Dear design office,

The national grain reserve is replacing hand stacking in its bagging halls. We will tender a framework for 300 machines a year and ask you to design one: a four-axis bag palletizing robot on its own stand, with a vacuum head and a depth camera.

It must carry a 50 kg sack at a reach of 2,200 mm. Filled sacks measure about 700 × 450 mm. Pallets stand on our existing conveyors, so sack centres lie 1,400 to 2,000 mm from the machine's centre and sack tops 800 to 1,600 mm above the floor. Infeed and pallets lie within a 280° arc. Each sack must be laid in any of four directions, at 300 sacks an hour. Sacks arrive skewed and layers settle unevenly, and the machine must find both.

The fixed parts must fit a gap 1,500 mm square between the conveyors. The floor is concrete and takes M16 anchors. The machine, without its cabinet, may weigh 1,100 kg. Each hall has 380 V three-phase, with 5.5 kW for this machine, and a blower that gives 30 kPa of suction through a hose of 40 mm bore. Our other grippers have six M10 screws on a 100 mm circle, round a 40 mm spigot. The halls are dry; IP40 is enough. The machine must comply with ISO 10218-1 and its arm must stay up when power fails.

Bids are ranked on price. We aim at EUR 26,000 each, without cabinet and blower.

We expect a maker with the usual means of the trade: welding, machining, grinding, plate cutting, painting and assembly, and suppliers of forgings, castings, extrusions, mouldings, gears, springs, electronics and standard drives.

Kind regards,
Procurement, National Grain Reserve

# The design

## What the sack asks of the arm

The sack weighs 490 N. With about 15 kg of head and camera, 65 kg hangs 2.2 m from the waist. With the links and drives, this tips the stand with about 3.7 kN·m (masses estimated). I double that for braking, to 7.5 kN·m. At 300 sacks an hour a cycle has 12 s.

## Getting over a full pallet

The links are 850 mm (lower arm) and 930 mm (forearm), with the shoulder 230 mm ahead of the waist and the flange 225 mm beyond the wrist pivot. With the lower arm 12° up and the forearm 8° down, the reach is 230 + 831 + 921 + 225 = 2,207 mm.

The shoulder is 615 mm above the base's sole, and the suction lip hangs 643 mm below the wrist pivot. On the floor, the lip would rise to 615 − 643 + 850 + 930 × sin 15° = 1,063 mm. A 500 mm stand gives 1,563 mm, still short of 1,600. A 1,000 mm stand reaches 2,090 mm out at that height.

| Choice | Alternative | Why it loses |
|---|---|---|
| Jointed arm | Gantry | Its columns must stand round the pallets, outside the 1,500 mm gap |
| Jointed arm | Lifting column with a level arm | Sack and head alone put 65 × 9.81 × 2.2 = 1.4 kN·m on the carriage; long guides need covers against grain dust |
| Forearm driven from the shoulder by crank and push rod | Drive at the elbow | 41 kg of motor and reducer add 41 × 9.81 × 0.83 = 334 N·m to a shoulder already at its rating |
| Wrist kept level by two rods | Another servo | 65 × 9.81 × 0.225 = 143 N·m before the wrist's own weight; the flange drive's size gives 155. It needs a larger drive and more cable |
| Welded tube stand | Concrete plinth | 0.85² × 0.97 m³ is about 1,700 kg |

## Four drives, two sizes of motor

The price aim decides this: waist, shoulder and crank share one 3 kW servo, and shoulder and crank share one reducer size.

| Axis | Needs | Has, rated / peak | Speed |
|---|---|---|---|
| Waist | 1.6 kN·m brings about 600 kg·m² to speed in 0.55 s | 1,595 / 4,785 N·m | 84°/s |
| Shoulder | 160 kg × 9.81 × 0.83 + 65 kg × 9.81 × 0.38 ≈ 1.55 kN·m | 1,568 / 3,920 N·m | 70°/s |
| Crank | 90 kg × 9.81 × 0.93 + 45 kg × 9.81 × 0.25 ≈ 0.93 kN·m | 1,270 / 3,810 N·m | 108°/s |
| Flange | 2.9 kg·m² of sack × 10 rad/s² = 29 N·m | 155 / 410 N·m | 198°/s |

The shoulder needs its 145:1. The crank carries less, so it gets 111:1; at 145:1 the 2,000 rpm motor would hold it to 83°/s. There is no balancer. A 20 N·m motor brake holds 20 × 145 = 2.9 kN·m at the shoulder.

The waist reducer is hollow, and its own angular bearings carry the arm. It is ordered by a moment rating of at least 7.5 kN·m as well as by its torque, which says nothing of tipping.

## Links that keep the sack level

Crank and forearm tail are both 390 mm, so the forearm copies the crank. At the stretched limit of 160° between the arms, the push rod's lever is only 390 × sin 160° = 133 mm, and peak torque puts 3,810 / 0.133 = 28.6 kN into it. The rod bows 92 mm off its line, which adds 2.6 kN·m of bending. Its I-section, 64 × 40 mm with 10 mm rims, has about 20 cm³, so the stress is about 155 MPa. Ordinary grades of ductile iron yield near 250 MPa, so the rod bears this peak. Its fatigue isn't shown: the grade must be named and the stress over a cycle worked out before release.

The levelling rods see far less. With the forearm 15° up, the upper rod is 19° from dead centre. The 180 N·m of sack, head and wrist then put 180 / (0.28 × sin 19°) = 2 kN into it. Rods, bell crank and wrist are therefore aluminium, which saves load at the shoulder. The 19° also sets the limit on the forearm's rise.

The passive pivots run on paired tapered roller bearings, preloaded through a shim under a screwed cap.

## Holding and finding a sack

The lip is 278 mm inside: 0.0607 m² × 30 kPa = 1,820 N, 3.7 times the sack's weight. At 345 mm outside it fits on a 450 mm sack. Three sprung rods let the head give 35 mm on an uneven layer.

Fixed cameras would be needed over the infeed and over every pallet. One on a bar at the wrist sees them all. It reaches about 500 mm beyond the flange's axis, so the fence must clear a radius of about 2.7 m.

## Pieces at 300 a year

At this volume patterns and core boxes pay for themselves, and a cored casting replaces a weldment of many plates. Most walls of the base, lower arm and forearm are 8 to 10 mm, with 1.2° draft on most link faces. Each link's bearing seats are bored in one set-up.

| Pieces | Material | Process |
|---|---|---|
| Stand | Mild steel S235 | Tubes sawn, plates laser- or plasma-cut, welded; base seats milled afterwards |
| Base | Cast iron | Sand cast, milled |
| Turret, lower arm, forearm, crank, push rod, motor adapters | Ductile iron | Sand cast, machined |
| Bell crank, levelling rods, wrist | Aluminium A356 | Sand cast, bored |
| Pivot shafts, studs, stop pin | 42CrMo4 | Turned, ground |
| Spacers, sleeve, cable tube, tool flange and stem, guide rods | Steel C45 | Turned; rods ground and chromed |
| Waist pinion | 16MnCr5 | Turned, hobbed, case-hardened |
| Caps, suction body, guide and camera plates | Aluminium 6061 | Turned or laser-cut |
| Camera bar | Aluminium 6063 | Sawn profile |
| Screen, stop collars | Stainless 304 | Laser-cut |
| Sealing lip | Foam | Moulded |
| Guide bushes | Phosphor bronze | Turned |
| Head springs | Spring steel | Coiled |
| Battery board | FR4 | Etched, assembled |

Servos, reducers, bearings, seals, buffers, camera, valve, sensors and connectors are bought.

## Cables through a turning waist

Eight cables rise through a fixed tube in the waist. About 950 mm of free length takes ±160°, or 168° a metre, so no slip ring is needed. The flange motor's two cables run on inside the arms. The suction hose goes straight to the head without a swivel. Its slack allows −90° to +180°. The round head can grip a sack at either end of that range, so it can turn it by up to 270° either way and lay it in all four directions.

## Stops, assembly and service

A full swing holds ½ × 600 × 1.47² ≈ 650 J. A polyurethane sleeve on a 40 mm pin stops it at about 60 kN, an estimate to be tested. Five buffers limit the arms.

Turret, waist reducer and base go together upside down and are bolted to the stand. Lower arm and crank follow between the cheeks, then the shoulder reducers and motors, forearm, push rod, wrist, levelling rods, camera, head and hose. Grease plugs serve the reducers, and pins through reamed holes zero each axis. The folded arm is lifted by four eyes in the base, with the waist at 90°.

## Check against the brief

| Target | Verdict |
|---|---|
| 50 kg at 2,200 mm | Reach met, 2,207 mm; torque not shown, as the shoulder holds at its rating there: the masses and the torque over a cycle must be worked out, then tested |
| 1,400–2,000 mm out, tops at 800–1,600 mm | Met: 1,348 to 2,090 mm throughout |
| 280° arc | Met, 320° |
| Four sack directions | Met |
| 300 sacks/h | To be tested; two 280° swings, the widest in the arc, take 7.8 s of 12, and a motion plan must fit lifts, grip, camera and release into the other 4.2 s |
| Finding sacks and layers | To be tested |
| 30 kPa, 40 mm hose | Static grip met, 1,820 N; sideways grip against the swing's 50 × 2.2 × 1.47 / 0.55 ≈ 294 N, and leaky sacks, to be tested |
| Gripper interface | Met: six M10 on 100 mm, 40 mm bore; the vacuum head's clocking dowel sits in its own stem, as one in the flange would stand 8 mm proud and keep other grippers off |
| 1,500 mm gap | Met: the transport bracket reaches furthest, 666 mm from centre; the hose runs on across the floor |
| M16 anchors | Met: 18 mm holes; tipping pulls 7.5 / 1.03 ≈ 7.3 kN on a corner foot, shared by four anchors |
| 1,100 kg | Met: 975 kg, estimated from the drawn pieces |
| 380 V, 5.5 kW | Voltage met; power not shown: the motors' ratings add up to 9.75 kW, so how far they overlap must be worked out, and limited in the controller if need be |
| IP40 | To be tested |
| ISO 10218-1 | Missed until the fence and gate named below guard against a thrown sack; the rest to be tested |
| Arm held without power | Holding met: 2.9 kN·m of brake against 1.55 at the shoulder, 2.2 against 0.93 at the crank; sag before the brakes close to be tested |
| 300 a year | Processes chosen for it |
| EUR 26,000 | Not costed, which must be done before the bid; shared drives, passive levelling and castings serve it |

I accept these weak spots:
- At the first layer of a pallet on the floor, about 274 mm up, the lip reaches only 1,355 to 1,600 mm out, so such a pallet can't be filled.
- The fixed hose gives up the flange's full turn.

Two I don't accept. The hose spigot narrows to 28 mm, half the hose's area, which hurts on leaky sacks; their leakage must be set against the blower's flow, and spigot and port widened if it is too much. And if the blower loses power, the head drops its sack, and in mid-swing throws it at 2.2 × 1.47 = 3.2 m/s. Before release, the machine needs a fence that stops a thrown sack and a gate that stays locked, even without power, until the head is empty; neither is drawn or costed yet. Still to be worked out are the fence's distance, height and strength, for ½ × 50 × 3.2² ≈ 256 J, and the gate's lock, with the signal that frees it and a release from inside.

design.py (build123d, millimetres) builds the pieces and their assembly, and ends with product, the parts list, where each made piece names the folder of its shop programs. Part 1 of 4:

FILE: design.py
"""Four-axis sack palletizer, 50 kg at 2,200 mm, on its pedestal, with vacuum head and depth camera."""

import math
from contextlib import suppress
from functools import cache
from itertools import zip_longest
from typing import NamedTuple

from build123d import *


# ---------------------------------------------------------------- axes and pose
PEDESTAL_H, PEDESTAL_W = 1000, 850
SHOULDER_X, SHOULDER_Z = 230, 615  # from the waist axis and the base's sole
LOWER_ARM, FOREARM = 850, 930
CRANK = 390  # and the forearm's tail
LEVEL_R, LEVEL_ANGLE = 230, 135  # pins of the lower levelling rod, from shoulder and elbow
HORN_R, HORN_ANGLE = 280, 34  # pins of the upper levelling rod, from elbow and wrist pivot
FLANGE_X = 225  # wrist pivot to the flange's axis
ARM_ANGLE, FOREARM_ANGLE = 47, -31
WAIST_RANGE, FLANGE_RANGE = 160, 360
HEAD_TURN = (-90, 180)  # the controller's limit on the flange while this head is fitted: it lays a sack in any of its four ways
ARM_RANGE = (12, 110)  # above the level; the controller keeps the two arms within ARMS_APART
FOREARM_RANGE = (-85, 15)  # down to a pallet on the floor, and up to 19 degrees from the upper levelling rod's dead centre
ARMS_APART = (60, 160)
OVERRUN = 2  # degrees from the end of a range to its buffer

DRAFT = 1.2
LEAD_IN = 1  # chamfer at the mouth of every seat
EDGE_BREAK = 1  # where a hand meets the machined edge of a casting or of a plasma-cut plate
PITCH = {3: 0.5, 4: 0.7, 5: 0.8, 6: 1, 8: 1.25, 10: 1.5, 12: 1.75, 16: 2, 20: 2.5}  # ISO coarse threads
CLEAR = {3: 3.4, 4: 4.5, 5: 5.5, 6: 6.6, 8: 9, 10: 11, 12: 13.5, 16: 17.5, 20: 22}  # ISO 273, medium
HEAD_D = {3: 5.5, 4: 7, 5: 8.5, 6: 10, 8: 13, 10: 16, 12: 18, 16: 24, 20: 30}  # ISO 4762


# ---------------------------------------------------------------- features
class Hub(NamedTuple):
    """A round that an outline wraps."""
    x: float
    y: float
    r: float


class Holes(NamedTuple):
    """Drilled holes in a face whose z points out of the metal."""
    face: Plane
    spots: list
    d: float
    depth: float
    kind: str = "through"  # through, blind, reamed, tapped or tapped through
    sunk: tuple = ()  # counterbore: diameter and depth
    fine: float = 0  # pitch of a fine thread
    point: float = 0.18  # of the drill, in diameters
    eased: float = 0  # chamfer at the counterbore's mouth

    @property
    def pitch(self):
        return self.fine or PITCH[self.d]

    @property
    def drill(self):
        """Diameter and depth of the drill."""
        if self.kind.startswith("tapped"):
            return math.ceil((self.d - self.pitch) * 10 - 1e-6) / 10, self.depth + 3 * self.pitch * (self.kind == "tapped")
        return self.d, self.depth


class Seat(NamedTuple):
    """A stepped bore about the z of its face: (diameter, depth) of each step, the widest first."""
    face: Plane
    steps: list
    eased: float = 0  # lead-in of the second step


class Rim(NamedTuple):
    """The broken edges round bosses that are faced; d is their diameter at the face."""
    face: Plane
    d: float
    spots: list = [(0, 0)]


def polar(r, angle):
    return r * math.cos(math.radians(angle)), r * math.sin(math.radians(angle))


def onward(origin, r, angle):
    return origin[0] + polar(r, angle)[0], origin[1] + polar(r, angle)[1]


def swung(x, y, angle):
    return onward(polar(x, angle), y, angle + 90)


def circle_of(d, count, first=0):
    return [polar(d / 2, first + 360 * k / count) for k in range(count)]


def corners(u, v):
    return [(u, v), (-u, v), (-u, -v), (u, -v)]


def flank(y, x=0, z=0, way=0):
    """The face across a link at y, about the place (x, z); it looks away from the middle, or along way."""
    return Plane((x, y, z), x_dir=(1, 0, 0), z_dir=(0, way or math.copysign(1, y), 0))


def level(z, x=0, y=0, way=1):
    return Plane((x, y, z), x_dir=(1, 0, 0), z_dir=(0, 0, way))


def tangent(a, b):
    """Ends of the straight line from the round a to the round b, both on its left (on its right, if the radius is negative)."""
    span = Vector(b.x - a.x, b.y - a.y)
    angle = math.atan2(span.Y, span.X) - math.asin((b.r - a.r) / span.length)
    out = Vector(math.sin(angle), -math.cos(angle))
    return Vector(a.x, a.y) + out * a.r, Vector(b.x, b.y) + out * b.r


def outline(*places):
    """A smooth outline, anticlockwise, round hubs and through corners (x, y, radius)."""
    rounds = [p if isinstance(p, Hub) else Hub(p[0], p[1], 0) for p in places]
    lines = [tangent(a, b) for a, b in zip(rounds, rounds[1:] + rounds[:1])]
    ways = [(b - a).normalized() for a, b in lines]
    arcs = []
    for k, place in enumerate(places):
        start, end = lines[k - 1][1], lines[k][0]
        if not isinstance(place, Hub):
            back = place[2] * math.tan(math.radians(ways[k - 1].get_angle(ways[k])) / 2)
            start, end = start - ways[k - 1] * back, end + ways[k] * back
        arcs.append((start, end))
    with BuildSketch(mode=Mode.PRIVATE) as sketch:
        with BuildLine():
            for k, (start, end) in enumerate(arcs):
                Line(arcs[k - 1][1], start)
                if (end - start).length > 1e-6:
                    TangentArc(start, end, tangent=ways[k - 1])
        make_face()
    return sketch.sketch


def rounded(x0, x1, y0, y1, r):
    return outline((x0, y0, r), (x1, y0, r), (x1, y1, r), (x0, y1, r))


def disc(r, x=0, y=0):
    with BuildSketch(mode=Mode.PRIVATE) as sketch:
        with Locations((x, y)):
            Circle(r)
    return sketch.sketch


def oblong(a, b, width):
    return outline(Hub(*a, width / 2), Hub(*b, width / 2))


def drafted(sketch, plane, height, edge=0, draft=DRAFT):
    """The sketch drawn from the plane to that height along its z, or against it, with draft and a rounded edge."""
    face = sketch.face()
    with BuildPart(mode=Mode.PRIVATE) as part:
        extrude(face if face.normal_at().Z > 0 else -face, abs(height), taper=draft)
        if edge:
            fillet(part.faces().sort_by(Axis.Z)[-1].edges(), edge)
        if height < 0:
            mirror(about=Plane.XY, mode=Mode.REPLACE)
    return plane * part.part


def slab(sketch, y0, y1, edge=0, parting=0, draft=DRAFT):
    """A side outline (x, z) from y0 to y1, drafted both ways from the parting."""
    with BuildPart(mode=Mode.PRIVATE) as part:
        for y, radius in zip((y0, y1), edge if isinstance(edge, tuple) else (edge, edge)):
            if y != parting:
                add(drafted(sketch, Plane.XZ.offset(-parting), parting - y, radius, draft))
    return part.part


def turned(*profile):
    """A solid about z from a closed profile of (radius, z) points."""
    with BuildPart(mode=Mode.PRIVATE) as part:
        with BuildSketch(Plane.XZ):
            with BuildLine():
                Polyline(*[p for p, q in zip(profile, profile[1:] + profile[:1]) if math.dist(p, q) > 1e-6], close=True)
            make_face()
        revolve(axis=Axis.Z)
    return part.part


def ring(inner, outer, z0, z1):
    return turned((inner / 2, z0), (outer / 2, z0), (outer / 2, z1), (inner / 2, z1))


def at(plane, spots=((0, 0),)):
    """The places of spots on a face."""
    return [plane.location * Pos(*spot) for spot in spots]


def hollow_of(cut):
    """What one hole of a pattern, a seat or a rim takes away."""
    if isinstance(cut, Rim):
        r, b = cut.d / 2, EDGE_BREAK
        return turned((r - 2 * b, b), (r + b, b), (r + b, -2 * b))
    if isinstance(cut, Seat):
        wall, top = [(0, 0)], 0
        for (d, depth), lead in zip_longest(cut.steps, (LEAD_IN, cut.eased)[:len(cut.steps)], fillvalue=0):
            wall += [(d / 2 + lead, -top), (d / 2, -top - lead), (d / 2, -depth)]
            top = depth
        return turned(*wall, (0, -top))
    sunk_d, sunk = cut.sunk or (cut.d, 0)
    drill, deep = cut.drill
    wall = [(0, 0), (sunk_d / 2 + cut.eased, 0), (sunk_d / 2, -cut.eased), (sunk_d / 2, -sunk), (cut.d / 2, -sunk), (cut.d / 2, -cut.depth)]
    if cut.kind.endswith("through"):
        return turned(*wall, (0, -cut.depth))
    return turned(*wall, (drill / 2, -cut.depth), (drill / 2, -deep), (0, -deep - cut.point * drill))


def machined(*cuts):
    """The hollows of seats, rims and hole patterns, in their places."""
    return [place * hollow for cut in cuts for hollow in [hollow_of(cut)] for place in at(cut.face, getattr(cut, "spots", [(0, 0)]))]


def inside_edges(part):
    """The edges that lie in a sharp inside corner."""
    faces_at = {}
    for face in part.faces():
        for edge in face.edges():
            faces_at.setdefault(edge, []).append(face)
    found = []
    for edge, faces in faces_at.items():
        if len(faces) == 2:
            middle = edge.position_at(0.5)
            a, b = (f.normal_at(middle) for f in faces)
            if a.get_angle(b) > 8 and part.is_inside(middle + (a - b).normalized() * 0.3):
                found.append(edge)
    return found


def blended(part, radius):
    """With a fillet along each run of inside corner that has room for one."""
    runs = []
    for edge in inside_edges(part):
        ends = {tuple(round(v, 2) for v in vertex) for vertex in edge.vertices()}
        met = [run for run in runs if run[0] & ends]
        runs = [run for run in runs if run not in met] + [(ends.union(*[run[0] for run in met]), [edge, *[other for run in met for other in run[1]]])]
    for _, edges in runs:
        with suppress(ValueError):
            smooth = part.fillet(radius, edges)
            part = smooth if smooth.is_valid else part
    return part


# ---------------------------------------------------------------- pivots
class Pivot(NamedTuple):
    """A tapered roller bearing, with the collar that its lip seal runs on and the cap and shim that preload it."""
    bore: float
    outer: float
    width: float
    collar: float
    cap: float
    screw_circle: float
    screw: int
    shim: float  # its bore, and the cap's, which clear the cage
    nose: float  # the most that may bear on the cone's small end, inside the cage


ROD_PIVOT = Pivot(30, 55, 17, 38, 86, 72, 5, 48, 36)  # bearing 32006
WRIST_PIVOT = Pivot(40, 68, 19, 50, 100, 85, 6, 60, 46)  # bearing 32008
ELBOW_PIVOT = Pivot(50, 80, 20, 60, 120, 102, 6, 72, 56)  # bearing 32010
CAP_SPIGOT, CAP_FLANGE, CAP_CROWN, CAP_RECESS, CAP_SCREWS, CAP_SCREW_L = 6, 10, 17, 14, 6, 16
CAGE_ROOM = 4  # along the axis, beside a cone's small end
SHIM = 0.5  # part of the spigot's depth; chosen at assembly from 0.1 to 1
SEAL_W = 7
TIGHT_SEAT, TIGHT_JOURNAL = 0.04, 0.025  # rings of tapered bearings that are pressed: P7 seats, n5 journals
BALL_SEAT, BALL_JOURNAL = 0.02, 0.012  # a ball bearing, C3, is pressed on a k5 journal, and slides in an H6 seat
EYE_R, EYE_W, EYE_GAP, EYE_LIP = 45, 52, 3, 12  # every rod's eye; the lip holds the seal
EYE_SEAL, EYE_MOUTH, SEAL_STOP = 48, 42, 2  # the seal stops on a shoulder of that bore and thickness
STUD_BOSS, STUD_BOSS_R = 32, 38  # where a stud stands in its link
ROD_Y = -170  # the face that the levelling rods' studs stand on
ROD_MID = ROD_Y - EYE_GAP - EYE_W / 2
ROD_LANE = ROD_Y - 10  # their shanks swing outside this
CRANK_Y = -EYE_GAP - EYE_W / 2  # and the push rod's
ELBOW_TONGUE, ELBOW_GAP, ELBOW_FACE = 65, 69, 110  # half widths: inner link, fork inside, fork outside
WRIST_TONGUE, WRIST_GAP, WRIST_FACE = 30, 34, 72
TAIL_TONGUE, TAIL_GAP, TAIL_FACE = EYE_W / 2, 30, 66


def cap_holes(face, pivot):
    return Holes(face, circle_of(pivot.screw_circle, CAP_SCREWS, 30), pivot.screw, 15, "tapped")


def fork_cuts(x, pivot, face, gap):
    """A bearing seat through each leg of a fork, bored in line, and the caps' screw holes; the seals' mandrel stops on the fork's face."""
    return [cut for y in (-face, face) for cut in (Seat(flank(y, x), [(pivot.outer - TIGHT_SEAT, face - gap)]), cap_holes(flank(y, x), pivot))]


def eye_cuts(face, width=EYE_W):
    return [Seat(face, [(ROD_PIVOT.outer - TIGHT_SEAT, width - EYE_LIP), (EYE_SEAL, width - SEAL_STOP), (EYE_MOUTH, width)], 0.5), cap_holes(face, ROD_PIVOT)]


def drawn_in(height):
    """How far the draft takes a wall in, so far from the parting."""
    return round(abs(height) * math.tan(math.radians(DRAFT)), 2)


def boss_rims(r, x, z, near, far, parting=0):
    """The near and the far end of a boss across a link; r is its radius at the parting."""
    return [Rim(flank(y, x, z, way), round(2 * (r - drawn_in(y - parting)), 1)) for y, way in ((near, -1), (far, 1))]


def eye_rims(length):
    return [rim for x in (0, length) for rim in boss_rims(EYE_R, x, 0, -EYE_W / 2, EYE_W / 2)]


def tongue_seats(pivot, tongue):
    """The bore through a fork's inner link, and the lead-in of its far end, where the shaft comes in."""
    return [Seat(flank(-tongue), [(pivot.bore, 2 * tongue)]), Seat(flank(tongue), [(pivot.bore, LEAD_IN)])]


def stud_seat(y, x, z=0, way=0):
    return Seat(flank(y, x, z, way), [(ROD_PIVOT.bore, STUD_BOSS)])


# ---------------------------------------------------------------- sizes of the bought drives
class Servo(NamedTuple):
    side: float
    length: float  # with brake and encoder
    flange: float
    pilot: float
    screw_circle: float
    screw: int
    shaft: float
    shaft_l: float
    key: float  # DIN 6885

    @property
    def spots(self):
        return circle_of(self.screw_circle, 4, 45)


class Reducer(NamedTuple):
    """A two-stage cycloidal reducer; z runs from its output face toward the motor."""
    output: float
    pilot: float
    body: float
    flange: float
    flange_z: tuple
    spigot: float
    length: float
    case_spots: list
    case_screw: int
    output_spots: list
    output_screw: int
    crank_circle: float
    teeth: tuple  # of the input gear, and of each crankshaft's spur gear
    bore: float

    @property
    def sun(self):
        """Pitch diameter of the input gear."""
        return self.crank_circle * self.teeth[0] / sum(self.teeth)

    @property
    def ratio(self):
        return round(1 + PINS * self.teeth[1] / self.teeth[0], 2)


def in_threes(d, *angles):
    """Output screws stand in three groups, between a reducer's crankshafts."""
    return [polar(d / 2, 90 + 120 * k + angle) for k in range(3) for angle in angles]


LARGE_SERVO = Servo(130, 280, 14, 110, 145, 8, 22, 57, 6)  # 130 flange, 3 kW
SMALL_SERVO = Servo(80, 175, 9, 70, 90, 6, 19, 35, 6)  # 80 flange, 750 W
WAIST_REDUCER = Reducer(260, 140, 320, 380, (90, 115), 310, 123, circle_of(350, 16, 11.25), 12, in_threes(210, -16, 0, 16), 16, 170, (46, 39), 68)  # size 200C
SHOULDER_REDUCER = Reducer(200, 100, 240, 284, (97, 119), 240, 119, circle_of(262, 24, 7.5), 10, in_threes(150, -15, 0, 15), 12, 92, (10, 36), 44)  # size 160
CRANK_REDUCER = SHOULDER_REDUCER._replace(teeth=(12, 33))
ARM_REDUCERS = (SHOULDER_REDUCER, CRANK_REDUCER)
WRIST_REDUCER = Reducer(98, 40, 118, 145, (40, 60), 118, 68, circle_of(131, 12, 15), 6, in_threes(72, -14, 14), 8, 48, (12, 24), 22)  # size 20E
PILOT_H, PINS = 5, 40


# ---------------------------------------------------------------- sizes of buffers, clips and zeroing pins
LARGE_BUFFER, LARGE_BUFFER_STUD = 50, 10  # as long as it is across; solid polyurethane of 95 Shore A, which takes about 420 J at 42 kN
CLIP_BOSS_R = 12
ZERO_PIN, WRIST_ZERO_PIN = 10, 6  # each axis is zeroed by a pin through reamed holes in its two links; the pins stay with the service tools
ZERO_R, ZERO_BOSS_R, CRANK_ZERO = 178, 14, 150  # from the shoulder's axis; the lower arm is zeroed upright, the crank at that angle
CRANK_ROOT_R, CRANK_END_R, CRANK_STOP_Y = 83, 32, -53
CRANK_TAPER = math.degrees(math.asin((CRANK_ROOT_R - CRANK_END_R) / CRANK))


def crank_stop(origin, angle, way, along):
    """The foot of a buffer that the crank meets as it turns that way to that angle, so far along its edge."""
    out = angle + way * (90 - CRANK_TAPER)
    (x, z), (u, w) = onward(onward(origin, CRANK_ROOT_R + LARGE_BUFFER, out), along, out - way * 90), polar(-1, out)
    return Plane((x, CRANK_STOP_Y, z), x_dir=(0, 1, 0), z_dir=(u, 0, w))


# ---------------------------------------------------------------- pedestal
LEG, TUBE_WALL, TUBE_CORNER = 120, 5, 10
BEAM_H, BEAM_W = 150, 100
FOOT, FOOT_T, ANCHOR_D, ANCHOR_AT = 290, 15, 18, 110
TOP_T, TOP_OPENING = 30, 240
PAD_SEAT, PAD_PLAY, PAD_SEAT_CORNER = 2, 3, 10  # seats for the base's four pads, milled in one plane after welding
PLATE_TOP, PLATE_LOW = PEDESTAL_H + PAD_SEAT, PEDESTAL_H + PAD_SEAT - TOP_T
SOLE_HALF, PAD_FROM, PAD_TO = 330, (100, 252), 328
RAIL_Z = 232
KNEE, KNEE_T = 195, 8
TOE_L, TOE_H = 80, 210
VENT_D = 6  # lets the air out of closed tubes as they are welded
LEG_L, SPAN = PLATE_LOW - FOOT_T, PEDESTAL_W - 2 * LEG
LEG_AT = (PEDESTAL_W - LEG) / 2
FORK_T, FORK_Y = 12, -400  # one of the transport brackets, left screwed to the top; it carries nothing in use
FORK_FOOT = (-420, -285, -422, -338, 10)
FORK_HOLE = Hub(-487, 62, 14)
FORK_SCREWS = [(-392, -362), (-330, -362)]
BASE_BOLT_SPOTS = corners(290, 290) + corners(205, 290)
BASE_DOWEL, BASE_DOWEL_L, BASE_DOWEL_SPOTS = 12, 40, corners(247.5, 290)[::2]
PAD_BOXES = [(*sorted((a * PAD_FROM[0], a * PAD_TO)), *sorted((b * PAD_FROM[1], b * PAD_TO))) for a, b in corners(1, 1)]
PAD_SEATS = [(x0 - PAD_PLAY, x1 + PAD_PLAY, y0 - PAD_PLAY, y1 + PAD_PLAY) for x0, x1, y0, y1 in PAD_BOXES]
TOP_DOWEL_HOLES = Holes(level(TOP_T - PAD_SEAT), BASE_DOWEL_SPOTS, BASE_DOWEL, 21, "reamed")
HOSE_GUIDE_HOLE = Holes(Plane((-PEDESTAL_W / 2, -200, TOP_T / 2), x_dir=(0, 0, 1), z_dir=(-1, 0, 0)), [(0, 0)], 12, 24, "tapped")
TOP_HOLES = [Holes(level(TOP_T - PAD_SEAT), BASE_BOLT_SPOTS, 20, TOP_T - PAD_SEAT, "tapped through"), Holes(level(TOP_T), FORK_SCREWS, 12, TOP_T, "tapped through"), HOSE_GUIDE_HOLE]


def tube_vent(height, length):
    return Holes(Plane((0, -height / 2, length / 2), z_dir=(0, -1, 0)), [(0, 0)], VENT_D, TUBE_WALL)


def box_tube(width, height, length, vent=True):
    with BuildPart() as tube:
        with BuildSketch():
            RectangleRounded(width, height, TUBE_CORNER)
            RectangleRounded(width - 2 * TUBE_WALL, height - 2 * TUBE_WALL, TUBE_CORNER - TUBE_WALL, mode=Mode.SUBTRACT)
        extrude(amount=length)
        if vent:
            add(machined(tube_vent(height, length)), mode=Mode.SUBTRACT)
    return tube.part


def make_leg():
    return box_tube(LEG, LEG, LEG_L, vent=False)


def make_beam():
    return box_tube(BEAM_W, BEAM_H, SPAN)


def make_rail():
    return box_tube(LEG, LEG, SPAN)


def plate(thickness, sketch, *openings, holes=()):
    """A flat piece on z = 0, with its cut openings and drilled holes."""
    with BuildPart() as piece:
        with BuildSketch():
            add(sketch)
            if openings:
                add(openings, mode=Mode.SUBTRACT)
        extrude(amount=thickness, dir=(0, 0, 1))
        if holes:
            add(machined(*holes), mode=Mode.SUBTRACT)
    return piece.part


def discs(d, spots):
    return [disc(d / 2, *spot) for spot in spots]


def make_foot():
    h = FOOT / 2
    return plate(FOOT_T, rounded(-h, h, -h, h, 15), *discs(ANCHOR_D, corners(ANCHOR_AT, ANCHOR_AT) + [(0, 0)]))


def top_blank():
    h = PEDESTAL_W / 2
    return plate(TOP_T, rounded(-h, h, -h, h, TUBE_CORNER), disc(TOP_OPENING / 2))


def make_top_plate():
    with BuildPart() as top:
        add(top_blank())
        chamfer([edge for face in top.faces().filter_by(Plane.XY) for edge in face.outer_wire().edges()], EDGE_BREAK)
        with BuildSketch(level(TOP_T)):
            add([rounded(*box, PAD_SEAT_CORNER) for box in PAD_SEATS])
        extrude(amount=PAD_SEAT, dir=(0, 0, -1), mode=Mode.SUBTRACT)
        add(machined(*TOP_HOLES, TOP_DOWEL_HOLES), mode=Mode.SUBTRACT)
    return top.part


def gusset(length, height):
    """A triangle with blunt tips, and its corner cut away for the weld that runs through."""
    return plate(KNEE_T, outline((12, 0, 0), (length, 0, 0), (length, 6, 0), (6, height, 0), (0, height, 0), (0, 12, 0)))


def make_knee():
    return gusset(KNEE, KNEE)


def make_toe():
    return gusset(TOE_L, TOE_H)


def make_fork_bracket():
    low = FORK_FOOT[4]
    side = outline((FORK_FOOT[0] - 25, low, 0), (FORK_FOOT[1] - 5, low, 0), (FORK_FOOT[1] - 5, 40, 6), (-378, 44, 20), (-398, 90, 60), (-398, 194, 14), (-508, 194, 8), Hub(-560, 226, 30), (-622, 194, 8), (-666, 194, 14), (-666, 98, 10))
    return plate(FORK_T, side, rounded(-622, -437, 106, 178, 8), outline((-590, 194, 4), (-536, 194, 4), Hub(-560, 226, 13)), disc(FORK_HOLE.r, FORK_HOLE.x, FORK_HOLE.y))


def make_fork_foot():
    return plate(FORK_FOOT[4], rounded(*FORK_FOOT[:4], 8), *discs(CLEAR[12], FORK_SCREWS))


# ---------------------------------------------------------------- base (z from its sole)
SOLE_T, SOLE_RELIEF = 28, 8
BASE_WALL, BASE_FLARE = 10, 3
BASE_FRONT, BASE_FRONT_HALF, BASE_REAR, BASE_REAR_HALF, BASE_H = 312, 238, -295, 140, 228
BASE_SPLAY = 12  # of its flanks
DRUM_R, NECK_Z = 228, 255
WELL_D, DECK_Z, DECK_T = 336, 195, 28  # the waist reducer stands in this well
DECK_PAD_D = 270
HOUSING_X, HOUSING_HALF, HOUSING_H = -392, 122, 166  # for the connectors
HATCH_Z, HATCH_W, HATCH_H, HATCH_RIM = 88, 186, 92, 17
STOP_PIN_D, STOP_PIN_DEPTH, STOP_SLEEVE_D, STOP_SLEEVE_H = 40, 70, 100, 50
WAIST_STOP_X, WAIST_ZERO_X, STOP_PAD_Z, STOP_PAD_R, STOP_PAD_END = -250, 262, 258, 42, -195
BOLT_PAD_R, BOLT_PAD_Z = 22, 32
BASE_BOLTS = Holes(level(BOLT_PAD_Z), BASE_BOLT_SPOTS, CLEAR[20], BOLT_PAD_Z)
BASE_DOWEL_HOLE = Holes(level(0, way=-1), [(x, -y) for x, y in BASE_DOWEL_SPOTS[:1]], BASE_DOWEL, SOLE_T, "reamed through")
BASE_SLOT_W, BASE_SLOT_PLAY = BASE_DOWEL + 0.04, 1  # the front dowel places the base; the rear one only clocks it, in a slot along their line with that play to either end
BASE_SLOT = [spot + spot.normalized() * way * BASE_SLOT_PLAY for spot in [Vector(BASE_DOWEL_SPOTS[1])] for way in (-1, 1)]
LIFT_HOLES = Holes(level(BOLT_PAD_Z), corners(130, 290), 16, BOLT_PAD_Z, "tapped through")  # the folded arm, with its waist at 90 degrees, is slung from four DIN 580 eyes, which seat on milled pads
PAD_RIMS = Rim(level(BOLT_PAD_Z), 2 * BOLT_PAD_R, BASE_BOLTS.spots + LIFT_HOLES.spots)
COVER_T = 2
COVER_HOLES = Holes(level(SOLE_RELIEF, way=-1), [(x, way * y) for x, y in ((315, 110), (200, 232), (0, 232), (-180, 152), (-310, 135), (-384, 70)) for way in (-1, 1)], 5, 11, "tapped")
DECK_SEAT = Seat(level(DECK_Z), [(WAIST_REDUCER.pilot, DECK_T)])
DECK_HOLES = Holes(level(DECK_Z - DECK_T, way=-1), [(x, -y) for x, y in WAIST_REDUCER.output_spots], CLEAR[16], DECK_T)
HATCH = Plane((HOUSING_X - 3, 0, HATCH_Z), x_dir=(0, -1, 0), z_dir=(-1, 0, 0))
HATCH_HOLES = Holes(HATCH, corners(101, 55), 6, 12, "tapped")
GATE_FLAT, GATE_Y = 45, SOLE_HALF - 1.5  # half length of the flat where the gate is milled off
WAIST_STOP_SEAT = Seat(level(STOP_PAD_Z, WAIST_STOP_X), [(STOP_PIN_D, STOP_PIN_DEPTH + 2)])
BASE_ZERO_HOLE = Holes(level(STOP_PAD_Z, WAIST_ZERO_X), [(0, 0)], ZERO_PIN, 16, "reamed")
DRAIN_R, DRAIN_ANGLE, DRAIN_Z, DRAIN_OUT = 108, 125, 181, 220  # the waist's old grease leaves under the reducer, through the deck and a rib
DRAIN_PORT = Holes(Plane((*polar(DRAIN_OUT, DRAIN_ANGLE), DRAIN_Z), z_dir=(*polar(1, DRAIN_ANGLE), 0)), [(0, 0)], 16, 14, "tapped", fine=1.5)
DRAIN_WAYS = [Holes(DRAIN_PORT.face, [(0, 0)], 9, DRAIN_OUT - DRAIN_R + 8, "blind", point=0.3), Holes(level(DECK_Z), [polar(DRAIN_R, DRAIN_ANGLE)], 8, DECK_Z - DRAIN_Z, "blind", point=0.3)]
LOOM_HOLDER_HOLE = Holes(level(DECK_Z - DECK_T, 0, -112, -1), [(0, 0)], 8, 16, "tapped")
EARTH_HOLE = Holes(level(DECK_Z - DECK_T, *polar(100, 150), -1), [(0, 0)], 6, 12, "tapped")  # in bare iron


def base_flank(x, inset=0):
    return BASE_FRONT_HALF - inset - (BASE_FRONT - x) * math.tan(math.radians(BASE_SPLAY))


def base_plan(inset=0):
    half = [(BASE_FRONT - inset, base_flank(BASE_FRONT, inset), 36 - inset), (-120, BASE_REAR_HALF - inset, 40), (BASE_REAR + inset, BASE_REAR_HALF - inset, 36 - inset)]
    return outline(*half, *[(x, -y, r) for x, y, r in half[::-1]])


BASE_POCKETS = [(Plane((BASE_FRONT, 0, 90), x_dir=(0, 1, 0), z_dir=(1, 0, 0)), 144, 84, 62)] + [  # face, width, height, depth
    (Plane((215, way * base_flank(215), 160), x_dir=(*polar(-way, way * BASE_SPLAY), 0), z_dir=(*polar(1, way * (90 + BASE_SPLAY)), 0)), 96, 56, 50) for way in (1, -1)]


def base_pocket(face, width, height, depth, grown=0):
    return drafted(rounded(-width / 2 - grown, width / 2 + grown, -height / 2 - grown, height / 2 + grown, 14 + grown), face.offset(4), -depth - grown, 8 + grown, 3)


@cache
def base_form(stock=0):
    """The outside of the casting, with stock on the faces that are milled."""
    h = SOLE_HALF
    with BuildPart() as base:
        add(drafted(rounded(-h, h, -h, h, 36), level(SOLE_RELIEF), SOLE_T - SOLE_RELIEF, 4, 3))
        add(drafted(base_plan(), level(SOLE_RELIEF), BASE_H - SOLE_RELIEF, 14, BASE_FLARE))
        add(drafted(disc(DRUM_R), level(SOLE_RELIEF), NECK_Z - SOLE_RELIEF, 6, BASE_FLARE))
        add(drafted(rounded(HOUSING_X, -250, -HOUSING_HALF + 6, HOUSING_HALF - 6, 16), level(SOLE_RELIEF), HOUSING_H - SOLE_RELIEF, 8))
        fillet(inside_edges(base.part), 5)
        add([drafted(rounded(*box, 34), level(SOLE_RELIEF), -SOLE_RELIEF - stock, 0, 5) for box in PAD_BOXES])
        add([drafted(disc(BOLT_PAD_R + 1, *spot), level(SOLE_T - 1), BOLT_PAD_Z - SOLE_T + 1 + stock, 0, 10) for spot in PAD_RIMS.spots])
        add(drafted(outline(Hub(WAIST_STOP_X, 0, STOP_PAD_R + 5), *[(STOP_PAD_END + 5, way * (STOP_PAD_R + 5), 12) for way in (-1, 1)]), level(HOUSING_H - 6), STOP_PAD_Z - HOUSING_H + 6 + stock, 0, 3))
        add(drafted(disc(ZERO_BOSS_R + 2, WAIST_ZERO_X), level(BASE_H - 2), STOP_PAD_Z - BASE_H + 2 + stock, 0, 3))
        add(drafted(rounded(-HATCH_W / 2 - HATCH_RIM, HATCH_W / 2 + HATCH_RIM, -HATCH_H / 2 - HATCH_RIM, HATCH_H / 2 + HATCH_RIM, 10), HATCH.offset(-12), 12))
        add(drafted(disc(WELL_D / 2 + 3), level(NECK_Z), DECK_Z - 4 - NECK_Z, 6, 3), mode=Mode.SUBTRACT)
        add(drafted(disc(DECK_PAD_D / 2), level(DECK_Z - 5), 5 + stock, 0, 10))
    return base.part


@cache
def base_room(stock=0):
    """The hollow under the base, open to the floor and to the hatch."""
    w, floor = BASE_WALL, level(-10)
    grown = (SOLE_RELIEF + 10) * math.tan(math.radians(BASE_FLARE))
    with BuildPart() as room:
        add(drafted(base_plan(w - grown), floor, BASE_H - w + 10, 6, BASE_FLARE))
        add(drafted(disc(DRUM_R - w + grown), floor, NECK_Z - w - 2 + 10, 6, BASE_FLARE))
        add(drafted(rounded(HOUSING_X + 16, -250, -HOUSING_HALF + 6 + w, HOUSING_HALF - 6 - w, 10), floor, HOUSING_H - w + 10, 5))
        add(drafted(disc(WELL_D / 2 + 4 + w), level(NECK_Z), DECK_Z - DECK_T + 4 - NECK_Z, 16, 3), mode=Mode.SUBTRACT)
        add(drafted(disc(DECK_PAD_D / 2), level(DECK_Z - DECK_T + 5), -5 - stock, 0, 10), mode=Mode.SUBTRACT)
        add([base_pocket(*pocket, w) for pocket in BASE_POCKETS], mode=Mode.SUBTRACT)
        add(drafted(oblong((WAIST_STOP_X, 0), (-WELL_D / 2, 0), 2 * STOP_PAD_R + 4), level(NECK_Z), STOP_PAD_Z - STOP_PIN_DEPTH - 14 - NECK_Z, 8, 3), mode=Mode.SUBTRACT)
        add(drafted(oblong(polar(DRAIN_R, DRAIN_ANGLE), polar(DRAIN_OUT, DRAIN_ANGLE), 32), level(NECK_Z), DECK_Z - DECK_T + 2 - NECK_Z, 5, 2), mode=Mode.SUBTRACT)
        add(drafted(rounded(-HATCH_W / 2, HATCH_W / 2, -HATCH_H / 2, HATCH_H / 2, 10), HATCH.offset(8), -40))
    return room.part


def make_base():
    with BuildPart() as base:
        add(base_form())
        add([base_room(), *[base_pocket(*pocket) for pocket in BASE_POCKETS]], mode=Mode.SUBTRACT)
        add(machined(BASE_BOLTS, BASE_DOWEL_HOLE, LIFT_HOLES, PAD_RIMS, COVER_HOLES, DECK_SEAT, DECK_HOLES, HATCH_HOLES, WAIST_STOP_SEAT, BASE_ZERO_HOLE, EARTH_HOLE, LOOM_HOLDER_HOLE, DRAIN_PORT), mode=Mode.SUBTRACT)
        with BuildSketch():
            add(oblong(*[(end.X, end.Y) for end in BASE_SLOT], BASE_SLOT_W))
        extrude(amount=SOLE_T, mode=Mode.SUBTRACT)
        for way in DRAIN_WAYS:
            add(machined(way), mode=Mode.SUBTRACT)
        add(drafted(oblong((-GATE_FLAT, GATE_Y + 10), (GATE_FLAT, GATE_Y + 10), 20), Plane.XY, SOLE_T, 0, 0), mode=Mode.SUBTRACT)
    return base.part


def make_bottom_cover():  # shuts the room of the sockets and the loom
    half = [(324, 246, 30), (-60, 246, 60), (-210, 165, 60), (-326, 150, 12), (-326, 114, 6), (HOUSING_X + 1, 114, 16)]
    return plate(COVER_T, outline(*half, *[(x, -y, r) for x, y, r in half[::-1]]), *discs(CLEAR[5], COVER_HOLES.spots))


STOP_PIN_TIGHT, STOP_HEAD_D, STOP_HEAD_T = 0.04, 52, 5


def stop_pin_profile():
    """z from the base's boss; its head keeps the sleeve on."""
    r = (STOP_PIN_D + STOP_PIN_TIGHT) / 2
    return [(0, -STOP_PIN_DEPTH), (r - LEAD_IN, -STOP_PIN_DEPTH), (r, LEAD_IN - STOP_PIN_DEPTH), (r, STOP_SLEEVE_H), *collar(STOP_HEAD_D, STOP_SLEEVE_H, STOP_SLEEVE_H + STOP_HEAD_T), (0, STOP_SLEEVE_H + STOP_HEAD_T)]


def make_stop_pin():
    return turned(*stop_pin_profile())


# ---------------------------------------------------------------- turret (z from the base's sole)
TABLE_R, TABLE_Z, TABLE_TOP = 190, 310, 360
GEAR_ROOM_D, GEAR_ROOM_Z = 296, 346
CHEEK_R, CHEEK_IN, CHEEK_OUT, CHEEK_PLATE, CHEEK_RIM = 158, 145, 235, 34, 13
CHEEK_FOOT, CHEEK_REAR, CHEEK_FRONT = 328, 62, 340
BRIDGE_TOP = 348
CHEEK_WINDOW = ((170, 399), (253, 399), 54)
MODULE, PINION_TEETH, WHEEL_TEETH = 2, 28, 112
PINION_ANGLE = 112.5  # beside the crank's plane, between two of the reducer's screws
PINION_AT = polar(MODULE * (PINION_TEETH + WHEEL_TEETH) / 2, PINION_ANGLE)
TOWER_R, TOWER_WALL, TOWER_TOP, TOWER_FLANGE, TOWER_FLANGE_T = 56, 9, 600, 136, 22
PINION_BEARING_Z = 372
DUCT_X, DUCT_Z = 0, (375, 556)  # leads the near motor's cables in
STOP_LUG = (202, 324, 29, 262)  # from x, to x, half width, underside
HUB_TOP, LOOM_BUSH_D = 402, 55  # the loom is gripped here, and turns with the turret
ARM_STOP_HALF, ARM_STOP_Y, ARM_STOP_Z = 24, 113, 435  # a post with a buffer on each side ends the lower arm's travel
LEVEL_PIN = (SHOULDER_X + polar(LEVEL_R, LEVEL_ANGLE)[0], SHOULDER_Z + polar(LEVEL_R, LEVEL_ANGLE)[1])
TABLE_SEAT = Seat(level(TABLE_Z, way=-1), [(WAIST_REDUCER.spigot, 10)])
TUBE_SEAT = Seat(level(GEAR_ROOM_Z, way=-1), [(100 + BALL_SEAT, 12), (96, 14), (85, 22), (68, 32), (LOOM_BUSH_D, HUB_TOP - GEAR_ROOM_Z)])  # bearing 61816, whose shoulder meets the outer ring only; seal 65 x 85
PINION_SEAT = Seat(level(TABLE_Z, *PINION_AT, -1), [(62 + BALL_SEAT, PINION_BEARING_Z - TABLE_Z), (57, 78)])  # bearing 61908
TABLE_HOLES = Holes(level(TABLE_Z, way=-1), WAIST_REDUCER.case_spots, 12, 24, "tapped")
TOWER_SEAT = Seat(level(TOWER_TOP, *PINION_AT), [(LARGE_SERVO.pilot, 7)])
TOWER_HOLES = Holes(TOWER_SEAT.face, LARGE_SERVO.spots, LARGE_SERVO.screw, TOWER_FLANGE_T, "tapped through")
SET_SCREW_Z = TOWER_TOP - 36
TOWER_PORT = Holes(Plane((PINION_AT[0] - TOWER_R - 1, PINION_AT[1], SET_SCREW_Z), z_dir=(-1, 0, 0)), [(0, 0)], 16, TOWER_WALL + 5, "tapped through", fine=1.5)  # for the key to the set screw
CHEEK_FLOAT = 0.4  # the near reducer centres itself on the crank's pilot before its screws are drawn up
CHEEK_SEATS = [Seat(flank(y, SHOULDER_X, SHOULDER_Z), [(SHOULDER_REDUCER.body + play, CHEEK_PLATE)]) for y, play in ((-CHEEK_OUT, CHEEK_FLOAT), (CHEEK_OUT, 0))]
CHEEK_HOLES = [Holes(seat.face, SHOULDER_REDUCER.case_spots, 10, 22, "tapped") for seat in CHEEK_SEATS]
LEVEL_SEAT = stud_seat(ROD_Y, *LEVEL_PIN)
ARM_STOP_FACES = [Plane((SHOULDER_X + way * ARM_STOP_HALF, ARM_STOP_Y, ARM_STOP_Z), x_dir=(0, 1, 0), z_dir=(way, 0, 0)) for way in (1, -1)]
ARM_STOP_HOLE = Holes(ARM_STOP_FACES[0], [(0, 0)], LARGE_BUFFER_STUD, 2 * ARM_STOP_HALF, "tapped through")
CRANK_STOP_HOLE = Holes(crank_stop((SHOULDER_X, SHOULDER_Z), 180 + FOREARM_RANGE[1] + OVERRUN, 1, 310), [(0, 0)], LARGE_BUFFER_STUD, 20, "tapped")  # ends the forearm's rise
TURRET_ZERO_HOLE = Holes(level(STOP_LUG[3], WAIST_ZERO_X, way=-1), [(0, 0)], ZERO_PIN, BRIDGE_TOP + 3 - STOP_LUG[3], "reamed through")
CHEEK_ZERO_HOLES = Holes(flank(ROD_Y + 3, SHOULDER_X, SHOULDER_Z), [polar(ZERO_R, angle) for angle in (90, CRANK_ZERO)], ZERO_PIN, -CHEEK_IN - ROD_Y - 3, "reamed through")
TURRET_CLIP_HOLES = Holes(level(HUB_TOP), [(115, 25), (42, 122)], 8, 16, "tapped")  # for the flange motor's and the shoulder motor's cables
GREASE_BOSS_H = 6  # low, so that the table feeds it as it freezes
WAIST_GREASE = Holes(level(TABLE_TOP + GREASE_BOSS_H), [(-118, -40), (-15, -120)], 10, TABLE_TOP + GREASE_BOSS_H - GEAR_ROOM_Z - 3, "tapped through", fine=1)  # to fill, and to vent while it is drained
TURRET_DRAINS = Holes(level(BRIDGE_TOP + 3), [(x, way * y) for x, y in ((290, 115), (208, 72)) for way in (-1, 1)], CLEAR[8], BRIDGE_TOP + 1 - CHEEK_FOOT)  # it is also held by these while it is machined
FITTING_HOLE = Holes(Plane((SHOULDER_X + CHEEK_R - 6, -188, SHOULDER_Z + 115), z_dir=(1, 0, 0)), [(0, 0)], 20, 34, "tapped")  # for the user's fittings; the arm is lifted by its base
CHEEK_RECESS = [(92, 356, 4), (134, 408, 8), (134, 496, 3)]
CHEEK_FLAT, CHEEK_FLAT_ANGLE = 149, 5  # from the shoulder's axis: room on the near cheek for the lower rod, over the front buffer's stroke


def cheek_side(lug, inset=0):
    hub, front = Hub(SHOULDER_X, SHOULDER_Z, CHEEK_R - inset), SHOULDER_X + CHEEK_R
    crown = [(front - 10, SHOULDER_Z + 146, 18), hub] if lug else []
    return outline((CHEEK_REAR - 10 + inset, CHEEK_FOOT + inset * 1.5, 14), (CHEEK_FRONT - inset, CHEEK_FOOT + inset * 1.5, 14), (front - 28 - inset, 505, 60), hub, *crown,
                   (CHEEK_REAR + 20 + inset, 520, 80), (CHEEK_REAR + 24 + inset, 385, 30))


@cache
def turret_form(stock=0):
    """The outside of the casting, with stock on the faces that are milled."""
    x0, x1, half, low = STOP_LUG
    with BuildPart() as turret:
        for way in (-1, 1):
            add(slab(cheek_side(way < 0), way * CHEEK_IN, way * (CHEEK_OUT - 3), 8, way * CHEEK_IN))
            add(slab(disc(CHEEK_R - 12, SHOULDER_X, SHOULDER_Z), way * (CHEEK_OUT - 5), way * (CHEEK_OUT + stock), 0, way * (CHEEK_OUT - 5), 10))
            add(slab(cheek_side(False, CHEEK_RIM), way * CHEEK_IN, way * (CHEEK_OUT - CHEEK_PLATE), 6, way * CHEEK_IN), mode=Mode.SUBTRACT)
            add(slab(oblong(*CHEEK_WINDOW[:2], CHEEK_WINDOW[2] + 26), way * (CHEEK_OUT - 10), way * (CHEEK_IN + 3), 3, way * (CHEEK_OUT - 10)))
            add(slab(oblong(*CHEEK_WINDOW), way * CHEEK_OUT, way * CHEEK_IN, 0, way * CHEEK_OUT, 2), mode=Mode.SUBTRACT)
            add(slab(outline(*CHEEK_RECESS), way * CHEEK_OUT, way * (CHEEK_OUT - 12), 0, way * CHEEK_OUT, 10), mode=Mode.SUBTRACT)
        add(slab(Pos(SHOULDER_X, SHOULDER_Z) * Rot(0, 0, CHEEK_FLAT_ANGLE) * rounded(-CHEEK_R, CHEEK_R, CHEEK_FLAT, CHEEK_R + 20, 6), -CHEEK_OUT, ROD_LANE, 3, -CHEEK_OUT), mode=Mode.SUBTRACT)
        add(slab(rounded(CHEEK_REAR + 10, CHEEK_FRONT - 4, CHEEK_FOOT + 2, BRIDGE_TOP + 3, 6), -CHEEK_OUT + 20, CHEEK_OUT - 20, draft=0))
        add(turned((0, TABLE_Z - stock), (TABLE_R, TABLE_Z - stock), (TABLE_R, TABLE_TOP - 6), (TABLE_R - 6, TABLE_TOP), (74, TABLE_TOP + 4), (42, HUB_TOP), (LOOM_BUSH_D / 2 + 4, HUB_TOP), (LOOM_BUSH_D / 2 - 4, HUB_TOP - 6), (0, HUB_TOP - 6)))
        add([drafted(disc(16, *spot), level(TABLE_TOP - 2), GREASE_BOSS_H + 2, 0, 10) for spot in WAIST_GREASE.spots])
        add(drafted(rounded(x0, x1, -half, half, 12), level(CHEEK_FOOT + 4), low - CHEEK_FOOT - 4, 5))
        add(drafted(rounded(SHOULDER_X - ARM_STOP_HALF, SHOULDER_X + ARM_STOP_HALF, ARM_STOP_Y - 30, CHEEK_IN + 8, 5), level(BRIDGE_TOP), ARM_STOP_Z + LARGE_BUFFER / 2 - BRIDGE_TOP, 0, 0))
        add(drafted(disc(40), CRANK_STOP_HOLE.face.offset(-80), 80, 0, 10))
        add([drafted(disc(CLIP_BOSS_R + 3, *spot), level(TABLE_TOP - 2), HUB_TOP - TABLE_TOP + 2, 0, 4) for spot in TURRET_CLIP_HOLES.spots])
        add(slab(rounded(CHEEK_FRONT - 30, CHEEK_FRONT - 12, BRIDGE_TOP - 8, 385, 6), -CHEEK_IN - 8, CHEEK_IN + 8, draft=0))
        with Locations(PINION_AT):
            add(turned((0, TABLE_Z + 14), (TOWER_R - 6, TABLE_Z + 14), (TOWER_R, TABLE_Z + 20), (TOWER_R, TOWER_TOP - TOWER_FLANGE_T - 6), (TOWER_R + 6, TOWER_TOP - TOWER_FLANGE_T), (0, TOWER_TOP - TOWER_FLANGE_T)))
            add(drafted(rounded(-TOWER_FLANGE / 2, TOWER_FLANGE / 2, -TOWER_FLANGE / 2, TOWER_FLANGE / 2, 14), level(TOWER_TOP - TOWER_FLANGE_T), TOWER_FLANGE_T + stock))
            add(ring(0, 2 * (TOWER_R - TOWER_WALL), TABLE_Z + 78, TOWER_TOP + 10), mode=Mode.SUBTRACT)
        add(slab(outline(Hub(*LEVEL_PIN, STUD_BOSS_R - 6), (SHOULDER_X - 152, SHOULDER_Z + 15, 5), (SHOULDER_X - 124, SHOULDER_Z + 90, 100), (SHOULDER_X - 90, SHOULDER_Z + 124, 100), (SHOULDER_X - 15, SHOULDER_Z + 152, 5)), -CHEEK_IN - 1, ROD_Y + 3, 3, -CHEEK_IN - 1))
        add(slab(outline(*[(SHOULDER_X + way * ZERO_BOSS_R, SHOULDER_Z + CHEEK_R - 8, 0) for way in (-1, 1)], Hub(SHOULDER_X, SHOULDER_Z + ZERO_R, ZERO_BOSS_R)), -CHEEK_IN, ROD_Y + 3, 0, -CHEEK_IN))
        add(slab(disc(STUD_BOSS_R, *LEVEL_PIN), ROD_Y - stock, ROD_Y + STUD_BOSS - 3, 0, -CHEEK_IN))
        add(slab(disc(STUD_BOSS_R - 9, *LEVEL_PIN), -CHEEK_IN, ROD_Y + STUD_BOSS + stock, 0, -CHEEK_IN))
        add(slab(outline((DUCT_X, DUCT_Z[0], 14), (40, DUCT_Z[0] - 24, 14), (CHEEK_REAR + 30, DUCT_Z[0] - 24, 14), (CHEEK_REAR + 28, 520, 14), (CHEEK_REAR + 25, DUCT_Z[1], 3), (DUCT_X, DUCT_Z[1], 14)), -CHEEK_IN - 2, -215, 6, -CHEEK_IN - 2))
        add(slab(rounded(DUCT_X + 9, CHEEK_REAR + 2, DUCT_Z[0] + 6, DUCT_Z[1] + 20, 8), -CHEEK_IN, -206, 5, -CHEEK_IN), mode=Mode.SUBTRACT)
        add(drafted(disc(GEAR_ROOM_D / 2), level(TABLE_Z - 10), GEAR_ROOM_Z + 3 - TABLE_Z + 10, 5), mode=Mode.SUBTRACT)
        add(drafted(disc(60), level(GEAR_ROOM_Z + 4), -4 - stock, 0, 10))
    return blended(turret.part, 2.5)


def make_turret():
    with BuildPart() as turret:
        add(turret_form())
        add(machined(TABLE_SEAT, TUBE_SEAT, TABLE_HOLES, TOWER_SEAT, TOWER_HOLES, TOWER_PORT, *CHEEK_SEATS, *CHEEK_HOLES, LEVEL_SEAT, WAIST_GREASE, TURRET_DRAINS, FITTING_HOLE), mode=Mode.SUBTRACT)
        add(machined(PINION_SEAT, ARM_STOP_HOLE, CRANK_STOP_HOLE, TURRET_ZERO_HOLE, CHEEK_ZERO_HOLES, TURRET_CLIP_HOLES), mode=Mode.SUBTRACT)
    return turret.part


# ---------------------------------------------------------------- lower arm (x from shoulder to elbow)
ARM_HALF, ARM_WALL, ARM_EDGE = 105, 9, 12
ARM_HUB_R, ARM_HUB_Y, ARM_GAP, ARM_PLATE = 146, 138, 90, 28
ARM_ELBOW_R = 72
ARM_WINDOW = ((422, -50), (555, -28), 58)
ARM_LUG = [(0, -100, 2), (0, -194, 6), (25, -186, 8), (60, -50, 2)]  # from the face of the buffer that it meets, and from the shoulder's axis
ARM_PASSAGE = 44  # half width of the cable ways through its two cross walls
HUB_BEARING, HUB_FLOAT = (180, 225, 22), 1  # 61836; its outer ring floats in the lower arm
ARM_NEAR_SEAT = Seat(flank(-ARM_HUB_Y), [(HUB_BEARING[1] + BALL_SEAT, HUB_BEARING[2] + HUB_FLOAT)])
ARM_PILOT = Seat(flank(ARM_HUB_Y), [(SHOULDER_REDUCER.pilot, ARM_PLATE)])  # bored through, in line with the near seat
ARM_OUTPUT_HOLES = Holes(flank(ARM_HUB_Y), SHOULDER_REDUCER.output_spots, 12, ARM_PLATE, "tapped through")
ARM_ELBOW_CUTS = fork_cuts(LOWER_ARM, ELBOW_PIVOT, ELBOW_FACE, ELBOW_GAP)

ARM_RIMS = boss_rims(ARM_HUB_R, 0, 0, -ARM_HUB_Y, ARM_HUB_Y) + boss_rims(ARM_ELBOW_R, LOWER_ARM, 0, -ELBOW_FACE, ELBOW_FACE)
TAIL_BUFFER_X, TAIL_BUFFER_Y, TAIL_BUFFER_Z = 485, 48, 35  # the solid far leg of the forearm's tail meets it just past 160 degrees
TAIL_PAD_HALF, TAIL_PAD_Y = 28, 86  # the pad carries the blow to the side walls; the buffer stands square on its draft
TAIL_BUFFER_HOLE = Holes(Plane((TAIL_BUFFER_X, TAIL_BUFFER_Y, TAIL_BUFFER_Z), x_dir=(1, 0, 0), z_dir=(0, *polar(1, 90 - DRAFT))), [(0, 0)], LARGE_BUFFER_STUD, 17, "tapped through")
FOLD_STOP = crank_stop((0, 0), ARMS_APART[0] - OVERRUN, -1, 145)  # its buffer catches the crank if the forearm falls, and stands square on the pad's draft
FOLD_STOP_HOLE = Holes(Plane(FOLD_STOP.offset(-drawn_in(CRANK_STOP_Y)).location * Rot(0, -DRAFT, 0)), [(0, 0)], LARGE_BUFFER_STUD, 20, "tapped")
ARM_ZERO_HOLE = Holes(flank(-ARM_HUB_Y + 4, ZERO_R), [(0, 0)], ZERO_PIN, 16, "reamed")
ARM_CLIP_Y = 69
ARM_CLIP_SPOTS = [(215, -50), (758, -30)]
ARM_CLIP_HOLES = Holes(flank(ARM_HALF), [(x, -z) for x, z in ARM_CLIP_SPOTS], 8, ARM_HALF - ARM_CLIP_Y, "tapped through")  # for clips on the bosses inside
ARM_SCOOP = [(540, -116, 6), (790, -108, 36)]  # x, z and radius of the ends of the hollow in its front


def arm_back(inset=0):
    """Its rear edge, from the elbow down, with its hump."""
    i = inset
    return [(600, 43 - i, 300), (378 - i, 17 - i, 10 + i), (362 - i, 64 - i, 20 - i), (296 + i, 64 - i, 20 - i), (282 + i, 38 - i, 10 + i)]


def arm_lug(way):
    """It meets the front (1) or the rear (-1) buffer just past that end of the range."""
    angle = ARM_RANGE[way < 0] - way * OVERRUN
    return outline(*[(*swung(way * (ARM_STOP_HALF + LARGE_BUFFER + x), z, -angle), r) for x, z, r in ARM_LUG[::way]])


def arm_scoop(grown=0):
    (x0, z0, r0), (x1, z1, r1) = ARM_SCOOP
    length = math.hypot(x1 - x0, z1 - z0)
    return Plane((x0, 0, z0), z_dir=(x1 - x0, 0, z1 - z0)) * turned((0, -grown), (r0 + grown, -grown), (r1 + grown, length), (0, length))


@cache
def lower_arm_form(stock=0):
    """The outside of the casting, with stock on the faces that are milled."""
    side = outline(Hub(0, 0, ARM_HUB_R - 14), (400, -124, 1500), (760, -88, 300), Hub(LOWER_ARM, -4, ARM_ELBOW_R - 14), *arm_back(), (165, 40, 90))
    foot = [(p.X, p.Z) for u, w in ((28, 0), (-28, 0), (-28, -16)) for p in [FOLD_STOP.from_local_coords((0, u, w))]]
    with BuildPart() as arm:
        add(slab(side, -ARM_HALF, ARM_HALF, ARM_EDGE))
        add(slab(disc(ARM_HUB_R), -ARM_HUB_Y - stock, ARM_HUB_Y + stock))
        add(slab(disc(ARM_ELBOW_R, LOWER_ARM), -ELBOW_FACE - stock, ELBOW_FACE + stock))
        add([slab(arm_lug(way), ARM_GAP, ARM_HUB_Y - 6, 0, ARM_GAP) for way in (1, -1)])
        add(slab(oblong((ARM_HUB_R - 10, 0), (ZERO_R, 0), 2 * ZERO_BOSS_R + 2), -ARM_HALF + 2, -ARM_HUB_Y + 4, 0, -ARM_HALF + 2))
        add(slab(rounded(TAIL_BUFFER_X - TAIL_PAD_HALF, TAIL_BUFFER_X + TAIL_PAD_HALF, 10, TAIL_BUFFER_Z + 1, 4), -TAIL_PAD_Y, TAIL_PAD_Y, 3))
        fillet(inside_edges(arm.part), 4)
        add(slab(outline((foot[0][0], 32, 2), (250, 32, 2), (*foot[2], 10), (*foot[1], 3), (*foot[0], 0)), CRANK_STOP_Y - 28, 0))
    return arm.part


@cache
def lower_arm_room():
    """The core: both forks, the hollow between them, its passages and its windows."""
    w, inner = ARM_WALL, ARM_HALF - ARM_WALL
    with BuildPart() as room:
        add(slab(outline((-200, -215, 30), (135, -215, 30), (135, 30, 20), (162, 56, 20), (162, 215, 30), (-200, 215, 30)), -ARM_GAP, ARM_GAP, 10))
        add(slab(outline((147, -129 + w, 14), (400, -124 + w, 1490), (720, -92 + w, 12), (608, 43 - w, 12), *arm_back(w)[1:], (147, 40 - w, 14)), -inner, inner, 5))
        add(arm_scoop(w), mode=Mode.SUBTRACT)
        add(arm_scoop())
        add(slab(outline((775, -125, 20), (975, -125, 30), (975, 125, 30), (578, 125, 20), (598, 60, 20)), -inner + 3, inner - 3, 10))  # clears the tail over its buffer's stroke
        add([slab(disc(ARM_ELBOW_R - 10, LOWER_ARM), way * inner, way * ELBOW_GAP, 3, way * inner, 8) for way in (-1, 1)], mode=Mode.SUBTRACT)
        add([slab(disc(CLIP_BOSS_R + 2, *spot), ARM_HALF, ARM_CLIP_Y, 0, ARM_HALF, 3) for spot in ARM_CLIP_SPOTS], mode=Mode.SUBTRACT)
        add(slab(rounded(120, 170, -90, 0, 12), -ARM_PASSAGE, ARM_PASSAGE, 10))
        add(slab(oblong((648, -35), (718, -35), 62), -ARM_PASSAGE, ARM_PASSAGE, 10))
        add(slab(oblong(*ARM_WINDOW), -ARM_HALF - 30, ARM_HALF + 30))
        add(slab(disc(HUB_BEARING[1] / 2 - 5), -ARM_GAP + 5, -ARM_HUB_Y - 30, 0, -ARM_GAP + 5))
        add(slab(disc(ARM_HUB_R - 24), ARM_GAP - 5, ARM_HUB_Y - ARM_PLATE, 8, ARM_GAP - 5))
        add(slab(disc(SHOULDER_REDUCER.pilot / 2 - 3), ARM_GAP, ARM_HUB_Y + 30, 0, ARM_GAP))
    return room.part


def make_lower_arm():
    with BuildPart() as arm:
        add(lower_arm_form())
        add(lower_arm_room(), mode=Mode.SUBTRACT)
        add(machined(ARM_NEAR_SEAT, ARM_PILOT, ARM_OUTPUT_HOLES, *ARM_ELBOW_CUTS, *ARM_RIMS, TAIL_BUFFER_HOLE, FOLD_STOP_HOLE, ARM_ZERO_HOLE, ARM_CLIP_HOLES), mode=Mode.SUBTRACT)
    return arm.part


# ---------------------------------------------------------------- forearm (x from elbow to wrist pivot)
FOREARM_HALF, FOREARM_WALL, FOREARM_EDGE = 62, 8, 10
FOREARM_HUB_R, TAIL_R, FOREARM_END_R = 48, 47, 53
FOREARM_WINDOWS = [((48, 115), (168, 97), 42), ((478, 61), (566, 49), 36), ((733, 27), (815, 18), 34)]
FOREARM_CABLE_WAY = (72, 210, -28, 52, 12)  # in under the elbow
FOREARM_LIGHTS, FOREARM_LIGHT_HALF = [(300, 410), (450, 560), (600, 710)], 26  # openings in its underside
FOREARM_ELBOW_SEATS = tongue_seats(ELBOW_PIVOT, ELBOW_TONGUE)
FOREARM_TAIL_CUTS = fork_cuts(-CRANK, ROD_PIVOT, TAIL_FACE, TAIL_GAP)
FOREARM_WRIST_CUTS = fork_cuts(FOREARM, WRIST_PIVOT, WRIST_FACE, WRIST_GAP)
FOREARM_RIMS = boss_rims(TAIL_R, -CRANK, 0, -TAIL_FACE, TAIL_FACE) + boss_rims(FOREARM_END_R, FOREARM, 0, -WRIST_FACE, WRIST_FACE)
CLIP_X, CLIP_Z = 856, 10
INNER_CLIP, INNER_CLIP_Y = (255, 88), 44
FOREARM_CLIP_HOLES = [Holes(flank(FOREARM_HALF, CLIP_X, CLIP_Z), [(0, 0)], 8, 16, "tapped"),  # for the clips of the flange motor's cables
                      Holes(flank(FOREARM_HALF, *INNER_CLIP), [(0, 0)], 8, FOREARM_HALF - INNER_CLIP_Y, "tapped through")]


def forearm_top(inset=0):
    return [(606, 104 - inset, 2000), (-30, 200 - inset, 300 - inset)]


@cache
def forearm_form(stock=0):
    """The outside of the casting, with stock on the faces that are milled."""
    side = outline(Hub(-CRANK, 0, TAIL_R - 8), (-85, -10, 40), Hub(0, 0, FOREARM_HUB_R), (75, 0, 30), (280, 28, 900), (640, -3, 2000), Hub(FOREARM, 0, FOREARM_END_R - 17), *forearm_top())
    with BuildPart() as arm:
        add(slab(side, -FOREARM_HALF, FOREARM_HALF, FOREARM_EDGE))
        add(slab(disc(TAIL_R, -CRANK), -TAIL_FACE - stock, TAIL_FACE + stock))
        add(slab(disc(FOREARM_END_R, FOREARM), -WRIST_FACE - stock, WRIST_FACE + stock))
        add(slab(disc(FOREARM_HUB_R - 12), -ELBOW_TONGUE - stock, ELBOW_TONGUE + stock))
        fillet(inside_edges(arm.part), 2.5)
    return arm.part


@cache
def forearm_room():
    """The core: the hollow, its windows and cable way, and both forks."""
    w, inner = FOREARM_WALL, FOREARM_HALF - FOREARM_WALL
    with BuildPart() as room:
        add(slab(outline((-300, -33 + w, 12), (-52, -7 + w, 12), Hub(0, 0, -FOREARM_HUB_R + 6), (50, -3 + w, 12), (280, 28 + w, 900), (640, -3 + w, 2000), (842, -26 + w, 12), (842, 55 - w, 12),
                         *forearm_top(w), (-300, 80 - w, 12)), -inner, inner, 5))
        add([slab(oblong(*window), -FOREARM_HALF - 30, FOREARM_HALF + 30) for window in FOREARM_WINDOWS])
        add(slab(disc(CLIP_BOSS_R + 1, *INNER_CLIP), FOREARM_HALF, INNER_CLIP_Y, 0, FOREARM_HALF, 3), mode=Mode.SUBTRACT)
        add(slab(rounded(*FOREARM_CABLE_WAY), -22, 22, 10))
        add([slab(rounded(x0, x1, -45, 52, 14), -FOREARM_LIGHT_HALF, FOREARM_LIGHT_HALF, 12) for x0, x1 in FOREARM_LIGHTS])
        add(slab(rounded(-CRANK - 90, -CRANK + 78, -90, 120, 20), -TAIL_GAP, TAIL_GAP, 8))
        add(slab(rounded(FOREARM - 76, FOREARM + 95, -95, 100, 20), -WRIST_GAP, WRIST_GAP, 8))
    return room.part
